We build six-axis robot arms for factory work and buy in the speed reducers for the joints. We need a gear reducer, supplied as a unit without motor or housing.

1. Volume: 10,000 units a year.
2. Ratio 80:1, input and output on one axis, endless turning both ways. Rated output torque 63 Nm, momentary 245 Nm. Input speed up to 5,500 rpm.
3. The motor gives 1.3 Nm continuously; that must be enough for rated output.
4. The unit is the joint's only bearing. It carries a tilting moment of 232 Nm together with 3,900 N across the axis.
5. Backlash at the output: one minute of arc at most.
6. Overall length 46 mm at most, mass 1.5 kg at most.
7. Output flange: some arms locate the unit in a 110 mm H7 bore, others on an 88 mm spigot 2 mm high. Twelve M4 threads on a 102 mm circle. We can cut local pockets up to 4 mm deep in this flange.
8. Motor flange: 85 mm pilot bore, sixteen clearance holes for M4 on a 77 mm circle, and a central hollow 60 mm across and 8 mm deep. All M4 bolts are class 12.9, tightened to 4.5 Nm.
9. Motor shaft: 15 mm, with a 5 mm parallel key and an end screw. Its bearings can locate what sits on it and take its thrust.
10. Indoor factory air, 0 to 40 °C. Our flanges close both ends with their own seals; the unit must seal the running gap between its fixed and turning sides.
11. It must arrive as one unit that stays together until we bolt it in.

The maker should be a precision gear and machine shop with turning, milling, gear cutting, grinding and heat treatment, and with suppliers of castings, forgings, mouldings, sheet-metal work and catalogue bearings, seals and fasteners.

---

Heights are measured from the output flange's face toward the motor.

**1. What the joint asks**

- Output speed is 5,500 / 80 = 69 rpm. At an assumed efficiency of 0.7, rated torque needs 63 / (80 × 0.7) = 1.13 Nm at the input.
- The bearing's equivalent static load is 3,900 + 2 × 232,000 / 85 = 9.4 kN on an 85 mm roller circle.
- Anything that flexes with the input does so twice a turn, 183 times a second at top speed. At rated torque it must stay below its endurance limit.

**2. Why a strain wave gear**

A two-stage planetary with equal stages needs about 8.9:1 in each. Even a 100 mm ring gear then leaves a sun of 100 / 7.9 = 12.6 mm, smaller than the 15 mm shaft. An uneven split or a third stage allows a larger sun, but the stages share 46 mm with the output bearing and their backlash adds up. A strain wave gear does it in one stage: 160 teeth on a flexible spline and 162 on a rigid one give 160 / 2 = 80.

**3. A hat, so torque leaves at the large bolt circle**

A cup-shaped flexspline is bolted at its bottom, inside the tube. On a 40 mm circle, 245 Nm means 12 kN of friction force. A hat turns its diaphragm outward to the given 102 mm circle, where 4.8 kN is enough. The rim is clamped between the outer ring and the output flange. The circular spline and inner ring bolt to the motor flange, so the output turns backward.

A bolt at 4.5 Nm pulls about 4.5 / (0.2 × 0.004) = 5.6 kN. At friction 0.15, the twelve output bolts hold 12 × 5,600 × 0.15 × 0.051 = 514 Nm and the sixteen fixed bolts about 517 Nm.

**4. Teeth that slip together round**

- Module is 0.4. Two teeth of difference put the pitch circles 0.4 mm apart in radius, so the cam springs the tube by 0.4 mm.
- The round flexspline's tips stand at radius 32.00 and the circular spline's at 32.03. It slides in at any angle, and the wave then gives 0.37 mm of working depth at the balls.
- The flanks are double arcs, so many teeth share the load. I estimate 46 within 0.01 mm of contact and 24 seconds of backlash, both to be tested.
- The sprung tube flares toward its mouth. The tooth spaces therefore follow a 400 mm crown and fall 11² / 800 = 0.15 mm over the 11 mm face.
- The hob cuts involutes in stages along the crown. Where they bear, they stay within 0.04 mm of the arcs, and I estimate that about 30 teeth then lie within 0.01 mm of contact.

**5. A tube that bends for life**

The material is 42CrMo4, forged as a hat and quenched and tempered to 37 HRC before cutting, so no later furnace distorts the thin wall. The tube is 0.35 mm thick, the diaphragm 0.3 mm, and the knee between them has a radius of 1.65 mm inside the bend and 2 mm outside.

- Bending under the teeth: 206,000 × 0.35 × 3 × 0.4 / 31² = 90 MPa nominal, where the wall is thickest at 0.7 mm.
- The tooth roots concentrate this. I estimate up to 290 MPa from the wave and 420 MPa at rated torque for hobbed roots, against about 450 MPa endurance. This is the thinnest margin in the unit. A cracked tube frees the arm from the motor's brake, so 450 / 420 = 1.07 is too little. The tooth roots are therefore shot-peened after hobbing, with 0.1 mm shot that reaches into their 0.25 mm radius. The gain and the thin wall's roundness are to be tested before release. At 245 Nm the same estimate grows to about 290 + 130 × 245 / 63 = 796 MPa, above endurance, so each such peak uses up life. How many the roots bear must be worked out, and the buyer asked how many he needs.
- The knee sees an estimated 275 MPa from the wave. Momentary torque adds 245,000 / (2π × 31.7² × 0.31) = 125 MPa of shear. Together that is √(275² + 3 × 125²) = 350 MPa, below the 450 MPa.

**6. One row of crossed rollers carries the arm**

Two deep-groove rows 10 mm apart would each take 232 / 0.01 = 23 kN from the moment alone. Crossed rollers take moment, thrust and cross force in one row.

There are 48 rollers, 5.5 × 5.4 mm, in 90° grooves. The flanks bear over 3.9 mm, so the ISO 76 static rating is about 44 × 0.954 × 48 × 3.9 × 5.5 × 0.707 = 31 kN, 3.3 times the load.

A split ring is easy to fill, but its parting runs round the groove and its preload depends on the customer's bolts. I keep both rings whole and feed the rollers through an 8 mm radial hole in the inner ring. A plug closes it, pinned across and ground in place so that the raceway runs through.

**7. The wave generator**

A bought flexible ball bearing, 45.2 × 61.3 × 9 mm, sits on an oval C45 cam. The cam is 0.02 mm tight, which puts 206,000 × 0.02 / 45.2 = 91 MPa into the inner race. A 53 mm disc on the cam keeps the ball cage in. The motor shaft locates the cam, so the unit has no input bearing.

Until then a transit plate holds the wave generator, a steel strip of 90 × 12 × 3 mm across the hub's face. Two M3 × 12 screws tie it to the cam's puller holes. Two M4 × 25 screws, through 5 mm sleeves and the circular spline, tie it to the inner ring. They reach 25 - 3 - 5 - 11.5 = 5.5 mm into threads 6.2 mm deep.

**8. Keeping grease in the teeth and out of the arm**

- A bought 84 × 94 × 5 FKM shaft seal closes the running gap. Its land moves at only 0.30 m/s, but is not hardened, and such seals usually ask for about 45 HRC. The inner ring's heat treatment must provide that, or wear tests show that less will do.
- A 68 × 1 O-ring seals the circular spline to the inner ring.
- A moulded NBR lip under the flexspline's rim keeps gear grease out of the rollers and seals the rim's seam.

**9. How each piece is made at 10,000 a year**

- Outer and inner rings: 100Cr6 forgings, turned, drilled and tapped. Only the raceways are induction hardened; then all fits are ground. The inner ring's M4 holes stop 1.7 mm from the raceway.
- Circular spline: ductile iron, cast as a ring so the bore is open for the broach. The teeth run straight through; pilots and seats are ground.
- Flexspline: inside turned while the wall is thick, outside last, then hobbed and shot-peened in the tooth roots.
- Cam: turned, oval milled about the bore, keyway broached.
- Plug: turned from 100Cr6 bar, hardened and ground.
- Inner seal: compression moulded.
- Transit plate: cut from steel strip and drilled.
- Bought: rollers, wave bearing, shaft seal, O-ring, dowel, M3 screws, and the transit plate's sleeves and M4 screws.

No cable or hose belongs to the unit. The motor shaft takes the bore, so the arm's cables pass outside.

**10. Order of assembly**

1. Put the inner ring in the outer ring. Feed in the rollers, each crossed to its neighbours.
2. Fit the plug with retaining compound and press in its pin. Grease the raceway.
3. Press in the shaft seal. Lay in the O-ring and fit the circular spline with four M3 × 12 screws.
4. Lay in the inner seal. Grease the teeth, slide in the round flexspline and fit four M3 × 8 screws.
5. Press the wave bearing on the cam. Push both in from the motor side while turning, and check that the two mesh zones lie opposite.
6. Turn the cam until two opposite puller holes line up with two opposite M4 threads of the inner ring, and screw on the transit plate.

For service, the wave generator comes out first, with a puller in four M3 holes. The flexspline then slides out round.

**11. Check against the brief**

- Volume: the forged, cast and moulded blanks suit 10,000 a year; capacity is not costed.
- Ratio, common axis and endless turning: met, 80:1.
- 63 and 245 Nm: the bolts hold twice the peak torque alone. With 3,900 N across as well, the output joint holds 10,080 / (4,800 + 3,900) = 1.16 times the load at friction 0.15. Oil on the faces would use up that margin, so they must be bolted up clean and dry, and the joint is to be tested. The fixed joint holds 13,440 / (6,400 + 3,900) = 1.3 times. A sideways slip ends at the pilots, which then take the cross force; even oily faces at friction 0.1 then hold 514 × 0.1 / 0.15 = 343 Nm against 245. Tooth fatigue, and tooth jumping at 245 Nm, to be tested.
- 5,500 rpm: to be tested for heat and wave bearing life.
- Motor torque: 1.13 Nm against 1.3, if efficiency reaches 0.7; to be tested.
- Tilting and cross load: met at the raceway, static factor 3.3.
- Backlash: estimated 24 to 25 seconds against 60; to be tested.
- Length: met, 41.5 mm against 46 over the rear screw heads and hub.
- Mass: estimated 1.3 kg against 1.5; to be weighed.
- Flanges and shaft: sizes met, with pilots 110 h7, 88 H7 and 85 h6, hole circles of 102 and 77 mm, and a 15 H7 bore with a 5 mm keyway. The 110 mm pilot begins 3.8 mm above the output face, so the buyer must be asked whether his bore is deep enough. The hub enters the motor flange's 8 mm hollow by 5 mm.
- Sealing and temperature: running gap sealed; leakage to be tested from 0 to 40 °C.
- One unit on arrival: met for the rings and gears by the eight M3 screws, and for the wave generator by the transit plate. Its fit alone could let it slide out on the way; the plate's screws hold it both ways. The plate comes off just before the motor goes on, and from then until the shaft's end screw is in, only the fit holds the wave generator. That gap stays open: the buyer is to be asked whether his fitters can hold it by hand meanwhile. The plate locks the input, so the model, which shows the unit running, leaves it out.

**12. Trade-offs I accept**

- The rear screw heads stand 3 mm proud, because sinking them in a 3.3 mm rim would leave 0.3 mm. The output flange needs four pockets, 7 mm across and 3.5 mm deep, on a 100 mm circle. Its O-ring must lie inside 93 mm.
- Both ends are open until the flanges close them.
- The gear can be driven backward, so a loaded joint needs a brake on the motor.
- Low backlash depends on matching graded cams to each gear pair.

design.py (build123d, millimetres) builds the pieces and their assembly, and ends with product, the parts list, where each made piece names the folder of its shop programs. Its other words: bodies: what moves as one, the first standing still; joins: how the copies of a body hold; joints: a tree, each at 0 in the pose drawn; couples: gears, screws, belts and cables; order: each copy with the way it comes from, and how far; show: about six seconds of the product at work; stands: false if it is held, hung or bolted down; mounted: what a wall, door or bench holds; hosted: borne by the machine named in part_of; part_of: the larger machine; yearly: how many are made in a year; spec: the ratings, loads, sizes and flows of such a product; turn: leaves its place by turning.

FILE: design.py
"""Hat-type strain wave gear unit, frame 25, ratio 80, with a crossed roller output bearing.

The circular spline and the inner ring are bolted to the motor's flange. The wave generator on the motor's shaft
springs the flexspline oval, and the flexspline turns the outer ring backward by two teeth for each turn.
Every ring is built about z, the gear's axis: z = 0 is the flexspline's rear face and +z the input side.
"""
import math

from build123d import *


# Heights along the axis
RIM_T = 3.3
BEARING_FRONT = 22
SPLINE_FRONT = 33.5
FLEX_FRONT = 33
EDGE = 0.5  # chamfer of the outer edges
LEAD = 0.3  # lead-in of pilots and seats
HOLE_EDGE, OUTER_HOLE_EDGE = 0.25, 0.4

# Mounting faces: pilots 110 h7 and 85 h6, rear recess 88 H7, M4 bolts in ISO 273 medium holes
OUTER_D, OUTER_PCD, OUTER_HOLES = 110, 102, 12
SPLINE_D, SPLINE_PCD, SPLINE_HOLES = 85, 77, 16
BOLT_D, BOLT_PITCH, BOLT_HOLE = 4, 0.7, 4.5
BOLT_THREAD, BOLT_DRILLED = 6.2, 7.3  # the holes end short of the raceway's hardened skin
RECESS_D = 88
DRILL_POINT = 140

# ISO 4762 M3 screws that keep the unit together until it is installed
# The rear heads stand on the thin rim, as is usual on such units; the driven flange has four pockets for them, 7 across and 3.5 deep
SCREWS, SCREW_D, SCREW_PITCH, SCREW_HOLE = 4, 3, 0.5, 3.4
HEAD_D, HEAD_H, SOCKET_AF, SOCKET_DEPTH = 5.5, 3, 2.5, 1.65
COUNTERBORE_D, COUNTERBORE_DEPTH = 6, 3.5
FRONT_SCREW_L, REAR_SCREW_L, REAR_PCD = 12, 8, 100
SCREW_THREAD, SCREW_DRILLED = 5.6, 7

# Crossed roller bearing, full complement
# Its preload is set by choosing the rollers from grades 0.001 apart; one grade is drawn
ROLLERS, ROLLER_D, ROLLER_L, ROLLER_PCD, ROLLER_Z = 48, 5.5, 5.4, 85, 10.8
RING_GAP = 1  # between the rings' shoulders
RELIEF_W, RELIEF_DEPTH = 1.2, 0.2  # grinding relief under the point of each V
INNER_REAR, INNER_BORE, BORE_EDGE = 5.5, 66, 1
PLUG_D, PLUG_PLAY, PLUG_SUNK = 8, 0.02, 0.1  # in a reamed H7 hole, its nose just under the ring's shoulders
PLUG_HEAD_D, PLUG_HEAD_T, PLUG_FLAT, PLUG_THREAD, PLUG_DRILLED = 10.5, 1, 4.5, 2, 3
PLUG_SEAT, SEAT_W, SEAT_CORNER = 33.8, 21, 5  # the pocket in the inner ring's bore that takes the head
PIN_D, PIN_L, PIN_GRIP = 2.5, 12, 0.02  # ISO 8734 dowel m6, H7 in the plug and tight in the ring, whose hole is reamed in line
PIN_R, PIN_SUNK, PIN_DRILLED = 36, 0.1, 13
V_DEPTH = ROLLER_D / math.sqrt(2)  # from the pitch circle to the point of a V
OUTER_BORE, INNER_D = ROLLER_PCD + RING_GAP, ROLLER_PCD - RING_GAP
PLUG_BACK, PLUG_NOSE = PLUG_SEAT - PLUG_HEAD_T, INNER_D / 2 - PLUG_SUNK

# Seals: a radial shaft seal 84 x 94 x 5 in an H8 bore, running on the inner ring, an O-ring 68 x 1, and a lip seal under the flexspline
SEAL_BORE, SEAL_SUNK, SEAL_LEAD = 94, 0.8, 0.7
SEAL_W, SEAL_STEP_D, SEAL_STEP = 5, 90, 0.5
SEAL_FLOOR = BEARING_FRONT - SEAL_SUNK - SEAL_W
ORING_CORD, ORING_GROOVE_W, ORING_GROOVE_DEPTH = 1, 1.4, 0.8
INNER_SEAL_ROOM, INNER_SEAL_SQUEEZE, INNER_SEAL_PLAY = 1.6, 0.4, 0.3
LIP_D, LIP_T, LIP_GRIP = 82, 0.85, 0.3
BEAD_W, BEAD_H = 1, 0.3  # on both faces of the lip seal, at its outer edge

# Pilots between the rings
PILOT_PLAY = 0.03  # comes off the spigot
SPIGOT_D, SPIGOT_L, SPIGOT_SEAT = 68, 2.5, 3  # circular spline in the inner ring
FLEX_PILOT_D, FLEX_PILOT_L, FLEX_PILOT_PLAY, FLEX_PILOT_EDGE = 92, 1, 0.04, 0.15  # flexspline in the outer ring
DIAPHRAGM_FRONT = RIM_T + FLEX_PILOT_L
INNER_SEAL_FLOOR = DIAPHRAGM_FRONT + INNER_SEAL_ROOM

# Gearing
MODULE, FLEX_TEETH = 0.4, 160
SPLINE_TEETH = FLEX_TEETH + 2
RATIO = FLEX_TEETH / (SPLINE_TEETH - FLEX_TEETH)
# The backlash is set by matching cams, made in grades of WAVE, to each pair of gears; one grade is drawn
WAVE = MODULE  # how far the balls spring the flexspline out at the long axis, and in at the short one
# Double-arc teeth. Each side of a space is a chain of tangent arcs from its bottom: (radius, pressure angle at the arc's end)
# The circular spline's arcs follow the path of the flexspline's flank: 46 teeth lie within 0.01 of contact, with 24 seconds of arc of backlash
FLEX_ARCS = [(0.25, 10), (1.2, 42)]  # a full round root and a convex flank
SPLINE_ARCS = [(0.2, 34), (1.4, 20), (0.8, 35)]  # a round root, a hollow flank and a convex tip
FLEX_BORE, ROOT_WALL, TOOTH_H = 61.3, 0.7, 0.65
ENTRY_PLAY, TIP_CLEARANCE = 0.03, 0.12  # tip to tip while the flexspline is round, and tip to root in mesh
FLEX_ROOT_R = FLEX_BORE / 2 + ROOT_WALL
FLEX_TIP_R = FLEX_ROOT_R + TOOTH_H
SPLINE_TIP_R = FLEX_TIP_R + ENTRY_PLAY
SPLINE_ROOT_R = FLEX_TIP_R + WAVE + TIP_CLEARANCE
SPLINE_MOUTH_D, SPLINE_MOUTH_DEPTH = 66, 0.7

# Flexspline. The wave tilts the tube's foot and moves it 0.14 along the axis, so knee and diaphragm are thin
RIM_D = 108.5
TUBE_WALL, DIAPHRAGM_T, KNEE_R, RECESS_FILLET = 0.35, 0.3, 2, 0.8
FACE_W, TOOTH_TAPER = 11, 3
TIP_EDGE, MOUTH_EDGE, MOUTH_LEAD = 0.1, 0.3, 0.9  # the mouth's cone catches the oval race by 0.2 and ramps at 18 degrees
DIAPHRAGM_REAR, TEETH_START = DIAPHRAGM_FRONT - DIAPHRAGM_T, FLEX_FRONT - FACE_W

# Wave generator: a flexible ball bearing 45.2 x 61.3 x 9 on an oval cam
RACE_FRONT, RACE_W = 32.4, 9
RACE_BORE, INNER_RACE_W, RACE_GROOVE, GROOVE_D = 45.2, 6.3, 0.3, 5.52
BALLS, BALL_D = 23, 5.5
BALL_PCD, BALL_Z = (RACE_BORE + FLEX_BORE) / 2, RACE_FRONT - RACE_W / 2
CAGE_D, CAGE_FRONT = 56.6, 33.2
CAGE_BORE, CAGE_PRONG, POCKET_D = 50, 1.5, 5.7
DISC_D, DISC_FRONT, DISC_T = 53, 35, 1.5
HUB_D, HUB_FRONT, HUB_FILLET = 23, 38.5, 0.4
SHOULDER_D = 47.6
CAM_GRIP = 0.02  # gauged to each race: 90 MPa in its wall, and it holds 500 N
CAM_REAR, CAM_SHOULDER = BALL_Z - INNER_RACE_W / 2, BALL_Z + INNER_RACE_W / 2
SHAFT_D, KEY_W, KEY_DEPTH = 15, 5, 2.3  # 15 H7 with a DIN 6885 keyway 5 JS9
PULLER_HOLES, PULLER_PCD = 4, 28
KEY_ANGLE, PULLER_ANGLE = -70.5, -13  # from the long axis of the oval

# The tube flares from its diaphragm, and at the mouth stands out 0.09 more than WAVE; so the teeth are crowned, and fall away toward the mouth
CROWN_R = 400  # the arc that the tooth spaces follow, level where the teeth start and 0.15 lower at the mouth
# The hob cuts involute flanks and follows the crown in stages; where they bear they lie within 0.04 of the drawn arcs
TIP_RELIEF = 0.1  # of the tips, from the balls to the mouth
MOUTH_TIP_R = FLEX_TIP_R - TIP_RELIEF

SPLINE_ANGLE = -8.4
PLUG_ANGLE = 45  # between two bolt holes of the inner ring


def circle_points(pcd, count, start=0.0):
    """Centres of holes spaced evenly on a circle."""
    angles = [math.radians(start + k * 360 / count) for k in range(count)]
    return [(pcd / 2 * math.cos(a), pcd / 2 * math.sin(a)) for a in angles]


OUTER_BOLTS = circle_points(OUTER_PCD, OUTER_HOLES, 180 / OUTER_HOLES)
SPLINE_BOLTS = circle_points(SPLINE_PCD, SPLINE_HOLES, 180 / SPLINE_HOLES)
FRONT_SCREWS = circle_points(SPLINE_PCD, SCREWS)
REAR_SCREWS = circle_points(REAR_PCD, SCREWS)
PULLERS = circle_points(PULLER_PCD, PULLER_HOLES, PULLER_ANGLE)
PIN_AT = circle_points(2 * PIN_R, 1, PLUG_ANGLE)[0]


def half_section(points):
    """Half section of a ring from its corners (radius, z)."""
    with BuildSketch(Plane.XZ) as sketch:
        with BuildLine():
            Polyline(*points, close=True)
        make_face()
    return sketch.sketch


def raceway(side, stock=0.0):
    """Corners of a 90 degree V groove and its relief, front to rear. side: 1 in the outer ring, -1 in the inner."""
    pitch, depth = ROLLER_PCD / 2, V_DEPTH - stock * math.sqrt(2)
    mouth = RING_GAP / 2
    half = [(mouth, depth - mouth), (depth - RELIEF_W / 2, RELIEF_W / 2), (V_DEPTH + RELIEF_DEPTH, RELIEF_W / 2)]
    return [(pitch + side * r, ROLLER_Z + z) for r, z in half] + [(pitch + side * r, ROLLER_Z - z) for r, z in half[::-1]]


def turned(points):
    """A round body about z from the corners (radius, z) of its half section."""
    with BuildPart() as body:
        revolve(half_section(points), Axis.Z)
    return body.part


def chamfered_hole(d, depth, edge):
    """The room of a reamed hole that goes down from z = 0."""
    return turned([(0, 0), (d / 2 + edge, 0), (d / 2, -edge), (d / 2, -depth), (0, -depth)])


def tapped_hole(d, pitch, thread, drilled):
    """The room of a blind tapped hole that goes down from z = 0."""
    core = (d - pitch) / 2
    point = core / math.tan(math.radians(DRILL_POINT / 2))
    return turned([(0, 0), (d / 2 + HOLE_EDGE, 0), (d / 2, -HOLE_EDGE), (d / 2, -thread), (core, -thread), (core, -drilled), (0, -drilled - point)])


def tooth_space(root_r, arcs, way):
    """The space between two teeth, centred on +x. way: 1 if it opens away from the axis, -1 if toward it."""
    with BuildSketch() as space:
        with BuildLine():
            end, tangent, angle = Vector(root_r, 0), Vector(0, 1), 90
            for radius, pressure_angle in arcs:
                arc = JernArc(end, tangent, radius, way * (pressure_angle - angle))
                end, tangent, angle = arc @ 1, arc % 1, pressure_angle
            mirror(about=Plane.XZ)
            Line(end, (end.X, -end.Y))
        make_face()
    return space.sketch


def spline_bore():
    """The toothed opening of the circular spline."""
    space = tooth_space(SPLINE_ROOT_R, SPLINE_ARCS, -1)
    with BuildSketch() as bore:
        Circle(SPLINE_TIP_R)
        with PolarLocations(0, SPLINE_TEETH, -SPLINE_ANGLE):
            add(space)
    return bore.sketch


def tooth_gap():
    """The space between two of the flexspline's teeth, along the crown."""
    crown = Axis((FLEX_ROOT_R - CROWN_R, 0, TEETH_START), (0, -1, 0))
    before, after = (math.degrees(math.asin(length / CROWN_R)) for length in (TOOTH_TAPER, FACE_W + 1))
    section = tooth_space(FLEX_ROOT_R, FLEX_ARCS, 1).moved(Pos(0, 0, TEETH_START)).rotate(crown, -before)
    with BuildPart() as gap:
        revolve(section, crown, before + after)
    return gap.part


def oval(d):
    """Half axes of a circle of diameter d as the cam springs it."""
    return d / 2 + WAVE, d / 2 - WAVE


def make_outer_ring():
    r, seal, pilot = OUTER_D / 2, SEAL_BORE / 2, FLEX_PILOT_D / 2
    with BuildPart() as ring:
        revolve(half_section([
            (pilot + LEAD, RIM_T), (r - EDGE, RIM_T), (r, RIM_T + EDGE), (r, BEARING_FRONT - EDGE), (r - EDGE, BEARING_FRONT),
            (seal + EDGE, BEARING_FRONT), (seal, BEARING_FRONT - SEAL_LEAD), (seal, SEAL_FLOOR),
            (SEAL_STEP_D / 2, SEAL_FLOOR), (SEAL_STEP_D / 2, SEAL_FLOOR - SEAL_STEP), (OUTER_BORE / 2, SEAL_FLOOR - SEAL_STEP),
            *raceway(1),
            (OUTER_BORE / 2, INNER_SEAL_FLOOR), (pilot, INNER_SEAL_FLOOR), (pilot, RIM_T + LEAD)]), Axis.Z)
        with Locations(Plane.XY.offset(BEARING_FRONT)), Locations(*OUTER_BOLTS):
            CounterSinkHole(BOLT_HOLE / 2, BOLT_HOLE / 2 + OUTER_HOLE_EDGE, counter_sink_angle=90)
        with Locations(Plane.XY.offset(RIM_T)), Locations(*REAR_SCREWS):
            add(tapped_hole(SCREW_D, SCREW_PITCH, SCREW_THREAD, SCREW_DRILLED), rotation=(180, 0, 0), mode=Mode.SUBTRACT)
    return ring.part


def make_inner_ring():
    r, bore, seat, groove_floor = INNER_D / 2, INNER_BORE / 2, SPIGOT_D / 2, BEARING_FRONT - ORING_GROOVE_DEPTH
    with BuildPart() as ring:
        revolve(half_section([
            (bore + BORE_EDGE, INNER_REAR), (r - LEAD, INNER_REAR), (r, INNER_REAR + LEAD),
            *raceway(-1)[::-1],
            (r, BEARING_FRONT - EDGE), (r - LEAD, BEARING_FRONT),
            (seat + ORING_GROOVE_W, BEARING_FRONT), (seat + ORING_GROOVE_W, groove_floor), (seat, groove_floor),
            (seat, BEARING_FRONT - SPIGOT_SEAT), (bore, BEARING_FRONT - SPIGOT_SEAT - BORE_EDGE), (bore, INNER_REAR + BORE_EDGE)]), Axis.Z)
        with Locations(Plane.XY.offset(BEARING_FRONT)):
            with Locations(*SPLINE_BOLTS):
                add(tapped_hole(BOLT_D, BOLT_PITCH, BOLT_THREAD, BOLT_DRILLED), mode=Mode.SUBTRACT)
            with Locations(*FRONT_SCREWS):
                add(tapped_hole(SCREW_D, SCREW_PITCH, SCREW_THREAD, SCREW_DRILLED), mode=Mode.SUBTRACT)
        # Pocket for the plug's head, open to the rear: its wall stops the head, and its ledge clocks the head's flat
        with BuildSketch(Plane.XY.offset(INNER_REAR).rotated((0, 0, PLUG_ANGLE))):
            with Locations((PLUG_SEAT, 0)):
                RectangleRounded(SEAT_W, SEAT_W, SEAT_CORNER, align=(Align.MAX, Align.CENTER))
        extrude(amount=ROLLER_Z + PLUG_FLAT + PLUG_PLAY - INNER_REAR, mode=Mode.SUBTRACT)
        # Filling hole for the rollers, and the hole for the pin that locks its plug
        with Locations(Rot(0, 0, PLUG_ANGLE) * Pos(PLUG_SEAT, 0, ROLLER_Z) * Rot(0, -90, 0)):
            add(chamfered_hole(PLUG_D, ROLLER_PCD / 2 - PLUG_SEAT, LEAD), mode=Mode.SUBTRACT)
        with Locations(Pos(*PIN_AT, INNER_REAR) * Rot(180, 0, 0)):
            add(chamfered_hole(PIN_D - PIN_GRIP, PIN_DRILLED, HOLE_EDGE), mode=Mode.SUBTRACT)
    return ring.part


def make_filling_plug():
    """Lies along x, in the inner ring's coordinates. It is ground and honed in its ring, so the raceway runs through it without a step."""
    r, head = (PLUG_D - PLUG_PLAY) / 2, PLUG_HEAD_D / 2
    with BuildPart() as plug:
        with Locations(Pos(0, 0, ROLLER_Z) * Rot(0, 90, 0)):
            add(turned([(0, PLUG_BACK), (head, PLUG_BACK), (head, PLUG_SEAT), (r, PLUG_SEAT), (r, PLUG_NOSE - LEAD), (r - LEAD, PLUG_NOSE), (0, PLUG_NOSE)]))
        with Locations((PLUG_SEAT, 0, ROLLER_Z + PLUG_FLAT)):
            Box(PLUG_HEAD_D, PLUG_HEAD_D, head, align=(Align.CENTER, Align.CENTER, Align.MIN), mode=Mode.SUBTRACT)
        revolve(half_section([(ROLLER_PCD / 2, ROLLER_Z + V_DEPTH), *raceway(-1)[1:-1], (ROLLER_PCD / 2, ROLLER_Z - V_DEPTH)]), Axis.Z, mode=Mode.SUBTRACT)
        # A stud in this thread holds the plug while it is put in, and draws it out again after grinding
        with Locations(Pos(PLUG_BACK, 0, ROLLER_Z) * Rot(0, -90, 0)):
            add(tapped_hole(SCREW_D, SCREW_PITCH, PLUG_THREAD, PLUG_DRILLED), mode=Mode.SUBTRACT)
        with Locations(Pos(PIN_R, 0, ROLLER_Z - r) * Rot(180, 0, 0)):
            add(chamfered_hole(PIN_D, PLUG_D, LEAD), mode=Mode.SUBTRACT)
    return plug.part


def make_circular_spline():
    r, spigot, rear = SPLINE_D / 2, (SPIGOT_D - PILOT_PLAY) / 2, BEARING_FRONT - SPIGOT_L
    mouth, bore = SPLINE_ROOT_R + LEAD, spline_bore()
    with BuildPart() as spline:
        revolve(half_section([
            (SPLINE_TIP_R, rear + mouth - SPLINE_TIP_R), (mouth, rear), (spigot - LEAD, rear), (spigot, rear + LEAD), (spigot, BEARING_FRONT),
            (r - EDGE, BEARING_FRONT), (r, BEARING_FRONT + EDGE), (r, SPLINE_FRONT - EDGE), (r - EDGE, SPLINE_FRONT),
            (SPLINE_MOUTH_D / 2, SPLINE_FRONT), (SPLINE_TIP_R, SPLINE_FRONT - SPLINE_MOUTH_DEPTH)]), Axis.Z)
        extrude(bore, SPLINE_FRONT, dir=(0, 0, 1), mode=Mode.SUBTRACT)
        with Locations(Plane.XY.offset(SPLINE_FRONT)):
            with Locations(*SPLINE_BOLTS):
                CounterSinkHole(BOLT_HOLE / 2, BOLT_HOLE / 2 + HOLE_EDGE, counter_sink_angle=90)
            with Locations(*FRONT_SCREWS):
                CounterBoreHole(SCREW_HOLE / 2, COUNTERBORE_D / 2, COUNTERBORE_DEPTH)
                CounterSinkHole(SCREW_HOLE / 2, COUNTERBORE_D / 2 + HOLE_EDGE, counter_sink_angle=90)
    return spline.part


def make_flexspline():
    """A hat: toothed tube, knee, diaphragm and bolted rim. Round, it slides into the circular spline in any position; the wave generator then springs it into mesh."""
    # In the unit the tube is always oval. It is drawn round, as it is made, with the cam's lobes standing WAVE into it
    bore, rim, recess, pilot = FLEX_BORE / 2, RIM_D / 2, RECESS_D / 2, (FLEX_PILOT_D - FLEX_PILOT_PLAY) / 2
    tube, taper_start, gap = bore + TUBE_WALL, TEETH_START - TOOTH_TAPER, tooth_gap()
    with BuildPart() as flex:
        with BuildSketch(Plane.XZ) as half:
            with BuildLine():
                Polyline(
                    (recess + LEAD, 0), (rim - EDGE, 0), (rim, EDGE), (rim, RIM_T - LEAD), (rim - LEAD, RIM_T),
                    (pilot, RIM_T), (pilot, DIAPHRAGM_FRONT - FLEX_PILOT_EDGE), (pilot - FLEX_PILOT_EDGE, DIAPHRAGM_FRONT), (tube, DIAPHRAGM_FRONT),
                    (tube, taper_start), (FLEX_TIP_R, TEETH_START), (FLEX_TIP_R, BALL_Z), (MOUTH_TIP_R, FLEX_FRONT - TIP_EDGE), (MOUTH_TIP_R - TIP_EDGE, FLEX_FRONT),
                    (bore + MOUTH_EDGE, FLEX_FRONT), (bore, FLEX_FRONT - MOUTH_LEAD), (bore, DIAPHRAGM_REAR), (recess, DIAPHRAGM_REAR), (recess, LEAD), close=True)
            make_face()
            for corner, radius in (((tube, DIAPHRAGM_FRONT), KNEE_R - TUBE_WALL), ((bore, DIAPHRAGM_REAR), KNEE_R), ((recess, DIAPHRAGM_REAR), RECESS_FILLET)):
                fillet(half.vertices().sort_by_distance((*corner, 0))[0], radius)
        revolve(axis=Axis.Z)
        with PolarLocations(0, FLEX_TEETH, 180 / FLEX_TEETH):
            add(gap, mode=Mode.SUBTRACT)
        with Locations(Plane.XY.rotated((180, 0, 0))):
            with Locations(*OUTER_BOLTS):
                CounterSinkHole(BOLT_HOLE / 2, BOLT_HOLE / 2 + HOLE_EDGE, counter_sink_angle=90)
            with Locations(*REAR_SCREWS):
                Hole(SCREW_HOLE / 2)
    return flex.part


def make_cam():
    """The long axis of the oval lies along x."""
    bore, hub, disc, disc_rear = SHAFT_D / 2, HUB_D / 2, DISC_D / 2, DISC_FRONT - DISC_T
    with BuildPart() as cam:
        with BuildSketch(Plane.XY.offset(CAM_REAR)):
            Ellipse(*oval(RACE_BORE + CAM_GRIP))
        extrude(amount=INNER_RACE_W)
        chamfer(cam.faces().sort_by(Axis.Z)[0].edges(), LEAD)
        with BuildSketch(Plane.XZ) as half:
            with BuildLine():
                Polyline(
                    (0, CAM_SHOULDER), (SHOULDER_D / 2, CAM_SHOULDER), (SHOULDER_D / 2, disc_rear), (disc, disc_rear), (disc, DISC_FRONT - EDGE), (disc - EDGE, DISC_FRONT),
                    (hub, DISC_FRONT), (hub, HUB_FRONT - EDGE), (hub - EDGE, HUB_FRONT), (0, HUB_FRONT), close=True)
            make_face()
            fillet(half.vertices().sort_by_distance((hub, DISC_FRONT, 0))[0], HUB_FILLET)
        revolve(axis=Axis.Z)
        revolve(half_section([(0, CAM_REAR), (bore + LEAD, CAM_REAR), (bore, CAM_REAR + LEAD), (bore, HUB_FRONT - LEAD), (bore + LEAD, HUB_FRONT), (0, HUB_FRONT)]), Axis.Z, mode=Mode.SUBTRACT)
        with BuildSketch():
            Rectangle(bore + KEY_DEPTH, KEY_W, rotation=KEY_ANGLE, align=(Align.MIN, Align.CENTER))
        extrude(amount=HUB_FRONT, mode=Mode.SUBTRACT)
        with Locations(Plane.XY.offset(DISC_FRONT)), Locations(*PULLERS):
            CounterSinkHole(SCREW_D / 2, SCREW_D / 2 + HOLE_EDGE, counter_sink_angle=90)
    return cam.part


def make_inner_seal():
    """Drawn free. Only its bead is clamped between the flexspline and the outer ring, so the lip's root keeps its shape and the lip presses on the inner ring's rear face."""
    base, root, tip = (FLEX_PILOT_D - INNER_SEAL_PLAY) / 2, OUTER_BORE / 2, LIP_D / 2
    rear, front = DIAPHRAGM_FRONT - INNER_SEAL_SQUEEZE / 2, INNER_SEAL_FLOOR + INNER_SEAL_SQUEEZE / 2
    bead, web_rear, web_front = base - BEAD_W, rear + BEAD_H, front - BEAD_H
    edge, crook = INNER_REAR + LIP_GRIP, INNER_REAR - LIP_GRIP
    with BuildPart() as seal:
        revolve(half_section([
            (root, web_rear), (bead - BEAD_H, web_rear), (bead, rear), (base, rear), (base, front), (bead, front), (bead - BEAD_H, web_front),
            (root + LEAD, web_front), (root, crook), (tip, edge), (tip, edge - LIP_T)]), Axis.Z)
    return seal.part


# Bought parts


def make_inner_race():
    """Oval, as it sits on the cam; about the plane of the balls."""
    with BuildPart() as race:
        with BuildSketch():
            Ellipse(*oval(BALL_PCD - BALL_D + 2 * RACE_GROOVE))
            Ellipse(*oval(RACE_BORE), mode=Mode.SUBTRACT)
        extrude(amount=INNER_RACE_W / 2, both=True)
        chamfer(race.faces().filter_by(Plane.XY).edges(), LEAD)
        with BuildLine() as track:
            EllipticalCenterArc((0, 0), *oval(BALL_PCD), start_angle=0, arc_size=360)
        with BuildSketch(Plane.XZ):
            with Locations((BALL_PCD / 2 + WAVE, 0)):
                Circle(GROOVE_D / 2)
        sweep(path=track.line, mode=Mode.SUBTRACT)
    return race.part


def make_outer_race():
    """A greased slip fit in the flexspline; about the plane of the balls."""
    # It bends oval with the flexspline, and is drawn round like it
    with BuildPart() as race:
        with BuildSketch():
            Circle((FLEX_BORE - PILOT_PLAY) / 2)
            Circle((BALL_PCD + BALL_D) / 2 - RACE_GROOVE, mode=Mode.SUBTRACT)
        extrude(amount=RACE_W / 2, both=True)
        chamfer(race.faces().filter_by(Plane.XY).edges(), LEAD)
        Torus(BALL_PCD / 2, GROOVE_D / 2, mode=Mode.SUBTRACT)
    return race.part


def make_ball():
    with BuildPart() as ball:
        Sphere(BALL_D / 2)
    return ball.part


def make_cage():
    """A crown cage that snaps over the balls from the front, about the plane of the balls."""
    with BuildPart() as cage:
        with BuildSketch(Plane.XY.offset(-CAGE_PRONG)):
            Circle(CAGE_D / 2)
            Circle(CAGE_BORE / 2, mode=Mode.SUBTRACT)
        extrude(amount=CAGE_FRONT - BALL_Z + CAGE_PRONG)
        fillet(cage.faces().sort_by(Axis.Z)[-1].edges(), LEAD)
        with PolarLocations(BALL_PCD / 2, BALLS):
            Cylinder(POCKET_D / 2, BALL_D, rotation=(0, 90, 0), mode=Mode.SUBTRACT)
    return cage.part


def make_roller():
    with BuildPart() as roller:
        Cylinder(ROLLER_D / 2, ROLLER_L)
        chamfer(roller.edges().filter_by(GeomType.CIRCLE), LEAD)
    return roller.part


# The oil seal's sections: outward from the land, and forward from the seal's open side
SEAL_CASE = [(2.1, 4), (4, 4), (4, 0.5), (4.4, 0.5), (4.4, 4.4), (2.1, 4.4)]
SEAL_RUBBER = [(4.7, 0), (5.1, 0.6), (5.1, 4.7), (4.7, SEAL_W), (3.9, SEAL_W), (3.8, 4.85), (1.3, 4.85), (0.8, 4.5), (0.15, SEAL_W), (-0.05, 4.8),
               (0.55, 3.9), (0.55, 2.6), (-0.15, 1.2), (0.5, 0.2), (1.8, 0.2), (1.8, 0.6), (1.3, 1.9), (1.4, 3.5), SEAL_CASE[0],
               SEAL_CASE[5], SEAL_CASE[4], SEAL_CASE[3], SEAL_CASE[2], (4, 0)]
GARTER_R, GARTER_Z, GARTER_D = INNER_D / 2 + 1.7, 1.3, 1.3


def make_oil_seal():
    with BuildPart() as seal:
        revolve(half_section([(INNER_D / 2 + r, z) for r, z in SEAL_RUBBER]), Axis.Z)
        with Locations((0, 0, GARTER_Z)):
            Torus(GARTER_R, GARTER_D / 2, mode=Mode.SUBTRACT)
    return seal.part


def make_seal_case():
    with BuildPart() as case:
        revolve(half_section([(INNER_D / 2 + r, z) for r, z in SEAL_CASE]), Axis.Z)
    return case.part


def make_garter_spring():
    with BuildPart() as spring, Locations((0, 0, GARTER_Z)):
        Torus(GARTER_R, GARTER_D / 2)
    return spring.part


def make_o_ring():
    with BuildPart() as ring:
        Torus((SPIGOT_D + ORING_CORD) / 2, ORING_CORD / 2)
    return ring.part


def make_pin():
    with BuildPart() as pin:
        Cylinder(PIN_D / 2, PIN_L, align=(Align.CENTER, Align.CENTER, Align.MIN))
        chamfer(pin.edges().filter_by(GeomType.CIRCLE), HOLE_EDGE)
    return pin.part


def make_screw(length):
    r, head = SCREW_D / 2, HEAD_D / 2
    with BuildPart() as screw:
        revolve(half_section([(0, -length), (r - 0.35, -length), (r, 0.35 - length), (r, 0), (head, 0), (head, HEAD_H - LEAD), (head - LEAD, HEAD_H),
                              (r + 0.1, HEAD_H), (SOCKET_AF / 2 - 0.1, HEAD_H - 0.4), (0, HEAD_H - 0.4)]), Axis.Z)
        with BuildSketch(Plane.XY.offset(HEAD_H)):
            RegularPolygon(SOCKET_AF / 2, 6, major_radius=False)
        extrude(amount=-SOCKET_DEPTH, mode=Mode.SUBTRACT)
    return screw.part


# The unit stands on edge with its input side toward -y
AXIS_HEIGHT = OUTER_D / 2
UNIT = Location((0, 0, AXIS_HEIGHT), (90, 0, 0))
FIXED = UNIT * Rot(0, 0, SPLINE_ANGLE)
PLUG = FIXED * Rot(0, 0, PLUG_ANGLE)
WAVE_BEARING = UNIT * Pos(0, 0, BALL_Z)
ROLLER_ANGLES = [(k + 1) * 360 / ROLLERS for k in range(ROLLERS)]  # from the filling hole
BALL_PLACES = [Rot(0, 0, a) * Pos(BALL_PCD / 2 + WAVE * math.cos(math.radians(2 * a)), 0) for a in (k * 360 / BALLS for k in range(BALLS))]

if __name__ == "__main__":
    roller, ball = make_roller(), make_ball()
    front_screw, rear_screw = make_screw(FRONT_SCREW_L), make_screw(REAR_SCREW_L)
    assembly = Compound(children=[
        FIXED * make_inner_ring(),  # Inner ring-1
        PLUG * make_filling_plug(),  # Filling plug-1
        PLUG * Pos(PIN_R, 0, INNER_REAR + PIN_SUNK) * make_pin(),  # Plug pin-1
        FIXED * Pos(0, 0, BEARING_FRONT - ORING_GROOVE_DEPTH / 2) * make_o_ring(),  # O-ring-1
        FIXED * make_circular_spline(),  # Circular spline-1
        *[FIXED * Pos(x, y, SPLINE_FRONT - COUNTERBORE_DEPTH) * front_screw for x, y in FRONT_SCREWS],  # Front screw
        *[PLUG * Rot(0, 0, a) * Pos(ROLLER_PCD / 2, 0, ROLLER_Z) * Rot(0, 45 * (-1) ** k, 0) * roller for k, a in enumerate(ROLLER_ANGLES)],  # Roller
        UNIT * make_outer_ring(),  # Outer ring-1
        UNIT * Pos(0, 0, SEAL_FLOOR) * make_oil_seal(),  # Oil seal-1
        UNIT * Pos(0, 0, SEAL_FLOOR) * make_seal_case(),  # Oil seal case-1
        UNIT * Pos(0, 0, SEAL_FLOOR) * make_garter_spring(),  # Garter spring-1
        UNIT * make_inner_seal(),  # Inner seal-1
        UNIT * make_flexspline(),  # Flexspline-1
        *[UNIT * Pos(x, y) * Rot(180, 0, 0) * rear_screw for x, y in REAR_SCREWS],  # Rear screw
        UNIT * make_cam(),  # Cam-1
        WAVE_BEARING * make_inner_race(),  # Inner race-1
        WAVE_BEARING * make_outer_race(),  # Outer race-1
        WAVE_BEARING * make_cage(),  # Ball cage-1
        *[WAVE_BEARING * place * ball for place in BALL_PLACES],  # Ball
    ])


def copies(name, count):
    return [f"{name}-{k + 1}" for k in range(count)]


def on_axis(z):
    return [0, -z, AXIS_HEIGHT]


FRONT, REAR = [0, -1, 0], [0, 1, 0]
INWARD = -PLUG.x_axis.direction  # out of the filling hole, toward the axis
OIL_SEAL = f"radial shaft seal {INNER_D} x {SEAL_BORE} x {SEAL_W} FKM with dust lip"
FLEX_BEARING = "flexible ball bearing 45.2 x 61.3 x 9"
SEAL_PARTS = ["Oil seal-1", "Oil seal case-1", "Garter spring-1"]
BALL_SET = ["Ball cage-1", *copies("Ball", BALLS)]
THROUGH_FILLING_HOLE = [INWARD * 20, Vector(FRONT) * 25]
ROLLER_ORDER = sorted(zip(copies("Roller", ROLLERS), ROLLER_ANGLES), key=lambda roller: abs(roller[1] - 180))  # the farthest from the hole first

# Ratings, in N m: the input needs RATED_TORQUE / RATIO / EFFICIENCY, and runs to 5,500 rpm
RATED_TORQUE, MOMENTARY_TORQUE, TILTING_MOMENT, EFFICIENCY = 63, 245, 232, 0.7
BEARING_LOAD = 3900  # N, across the axis

SHOW_INPUT = 7200
SHOW_OUTPUT = -SHOW_INPUT / RATIO
SHOW_BALLS = (SHOW_OUTPUT - SHOW_INPUT) * (1 + BALL_D / BALL_PCD) / 2
SHOW_ROLLERS = SHOW_OUTPUT * (1 + V_DEPTH / ROLLER_PCD) / 2

product = {
    "name": "Strain wave gear unit, frame 25, ratio 80",
    "yearly": 10000,
    "part_of": "robot arm joint",
    "stands": False,
    "mounted": ["Circular spline-1"],
    "pieces": {
        "Outer ring": {"folder": "outer_ring", "material": "bearing steel 100Cr6", "finish": "ground steel"},
        "Inner ring": {"folder": "inner_ring", "material": "bearing steel 100Cr6", "finish": "ground steel"},
        "Filling plug": {"folder": "filling_plug", "material": "bearing steel 100Cr6", "finish": "ground steel"},
        "Circular spline": {"folder": "circular_spline", "material": "ductile iron", "finish": "blackened steel"},
        "Flexspline": {"folder": "flexspline", "material": "alloy steel 42CrMo4", "finish": "steel"},
        "Cam": {"folder": "cam", "material": "steel C45", "finish": "steel"},
        "Inner seal": {"folder": "inner_seal", "material": "rubber NBR", "finish": "black rubber"},
        "Roller": {"bought": "cylindrical bearing roller 5.5 x 5.4, hardened and ground", "material": "bearing steel 100Cr6", "finish": "steel", "grams": 1},
        "Oil seal": {"bought": OIL_SEAL, "material": "rubber FKM", "finish": "#33201f rubber", "grams": 5},
        "Oil seal case": {"bought": OIL_SEAL, "material": "steel DC01", "finish": "steel", "grams": 5},
        "Garter spring": {"bought": OIL_SEAL, "material": "spring steel", "finish": "steel", "grams": 1},
        "Inner race": {"bought": FLEX_BEARING, "material": "bearing steel 100Cr6", "finish": "steel", "grams": 10},
        "Outer race": {"bought": FLEX_BEARING, "material": "bearing steel 100Cr6", "finish": "steel", "grams": 20},
        "Ball": {"bought": FLEX_BEARING, "material": "bearing steel 100Cr6", "finish": "steel", "grams": 0.7},
        "Ball cage": {"bought": FLEX_BEARING, "material": "PA6-GF30", "finish": "#7d8574 plastic", "grams": 3},
        "O-ring": {"bought": f"ORING {SPIGOT_D}x{ORING_CORD}", "material": "rubber NBR"},
        "Plug pin": {"bought": f"hardened dowel pin ISO 8734 {PIN_D} m6 x {PIN_L}", "material": "bearing steel 100Cr6", "finish": "ground steel", "grams": 0.5},
        # These screws only hold the unit together: the host's M4 bolts carry the torque. They are class 12.9 and go in with thread locker
        "Front screw": {"bought": f"ISO4762 M{SCREW_D}x{FRONT_SCREW_L}", "finish": "blackened steel"},
        "Rear screw": {"bought": f"ISO4762 M{SCREW_D}x{REAR_SCREW_L}", "finish": "blackened steel"},
    },
    # The flexspline's tube and the outer race also bend twice for each turn of the input, and the race may creep in its seat
    "bodies": {
        "fixed member": ["Inner ring-1"],
        "output": ["Outer ring-1", "Outer race-1", "Flexspline-1", "Inner seal-1", *SEAL_PARTS, *copies("Rear screw", SCREWS)],
        "wave generator": ["Cam-1", "Inner race-1"],
        "ball set": BALL_SET,
        "roller set": copies("Roller", ROLLERS),
    },
    "joins": [
        ["Plug pin-1", "Inner ring-1", "press"], ["Oil seal-1", "Outer ring-1", "press"], ["Inner race-1", "Cam-1", "press"],
        # The pin holds the plug; this is a retaining compound, which fills its play, locks the pin and keeps grease from passing the inner seal by
        ["Filling plug-1", "Inner ring-1", "glue"],
    ],
    # The motor's shaft carries the wave generator and takes its thrust; input and output turn without end
    "joints": [
        {"name": "input", "type": "hinge", "on": "fixed member", "moves": "wave generator", "at": on_axis(BALL_Z), "axis": FRONT, "hosted": True},
        {"name": "output", "type": "hinge", "on": "fixed member", "moves": "output", "at": on_axis(ROLLER_Z), "axis": FRONT},
        {"name": "balls", "type": "hinge", "on": "wave generator", "moves": "ball set", "at": on_axis(BALL_Z), "axis": FRONT},
        {"name": "rollers", "type": "hinge", "on": "fixed member", "moves": "roller set", "at": on_axis(ROLLER_Z), "axis": FRONT},
    ],
    # The cam has no teeth: through the wave bearing its two lobes roll the flexspline's teeth along the circular spline's, which has two more
    "couples": [{"follows": "output", "drive": "input", "ratio": -1 / RATIO, "between": ["Flexspline-1", "Cam-1"]}],
    "order": [
        {"group": "output bearing", "steps": [
            {"put": ["Inner ring-1"]},
            {"put": ["Outer ring-1"], "from": REAR, "travel": 25},
            *[{"put": [name], "turn": {"at": on_axis(ROLLER_Z), "axis": FRONT, "angle": -a if a <= 180 else 360 - a}, "path": THROUGH_FILLING_HOLE} for name, a in ROLLER_ORDER],
            {"put": ["Filling plug-1"], "path": THROUGH_FILLING_HOLE},
            {"put": ["Plug pin-1"], "from": REAR, "travel": 20}]},
        {"put": ["@output bearing"]},
        {"put": SEAL_PARTS, "from": FRONT, "travel": 15},
        {"put": ["O-ring-1"], "from": FRONT, "travel": 10},
        {"put": ["Circular spline-1"], "from": FRONT, "travel": 15},
        {"put": copies("Front screw", SCREWS), "from": FRONT, "travel": 20},
        {"put": ["Inner seal-1"], "from": REAR, "travel": 10},
        {"put": ["Flexspline-1"], "from": REAR, "travel": 40},
        {"put": copies("Rear screw", SCREWS), "from": REAR, "travel": 15},
        {"group": "wave generator", "steps": [{"put": ["Cam-1"]}, {"put": ["Inner race-1", "Outer race-1", *BALL_SET], "from": REAR, "travel": 15}]},
        {"put": ["@wave generator"], "from": FRONT, "travel": 20},
    ],
    "show": [{"move": {"input": SHOW_INPUT, "balls": SHOW_BALLS, "rollers": SHOW_ROLLERS}, "seconds": 6, "steady": True}],
    "spec": {
        "size": [OUTER_D, HUB_FRONT + HEAD_H, OUTER_D],
        "grams": 1300,
        "mates": [["Outer ring-1", f"PCD {OUTER_PCD}"], ["Circular spline-1", f"PCD {SPLINE_PCD}"]],
        "work": [{"drive": "input", "by": "motor", "out": "output", "travel": 360 / RATIO, "newtons": 1000 * RATED_TORQUE, "rated": 1000 * RATED_TORQUE / RATIO / EFFICIENCY}],
        "loads": [{"joint": "output", "newton_metres": MOMENTARY_TORQUE},
                  {"on": "Outer ring-1", "newtons": BEARING_LOAD, "way": [0, 0, -1], "at": on_axis(ROLLER_Z - 1000 * TILTING_MOMENT / BEARING_LOAD)}],
    },
}
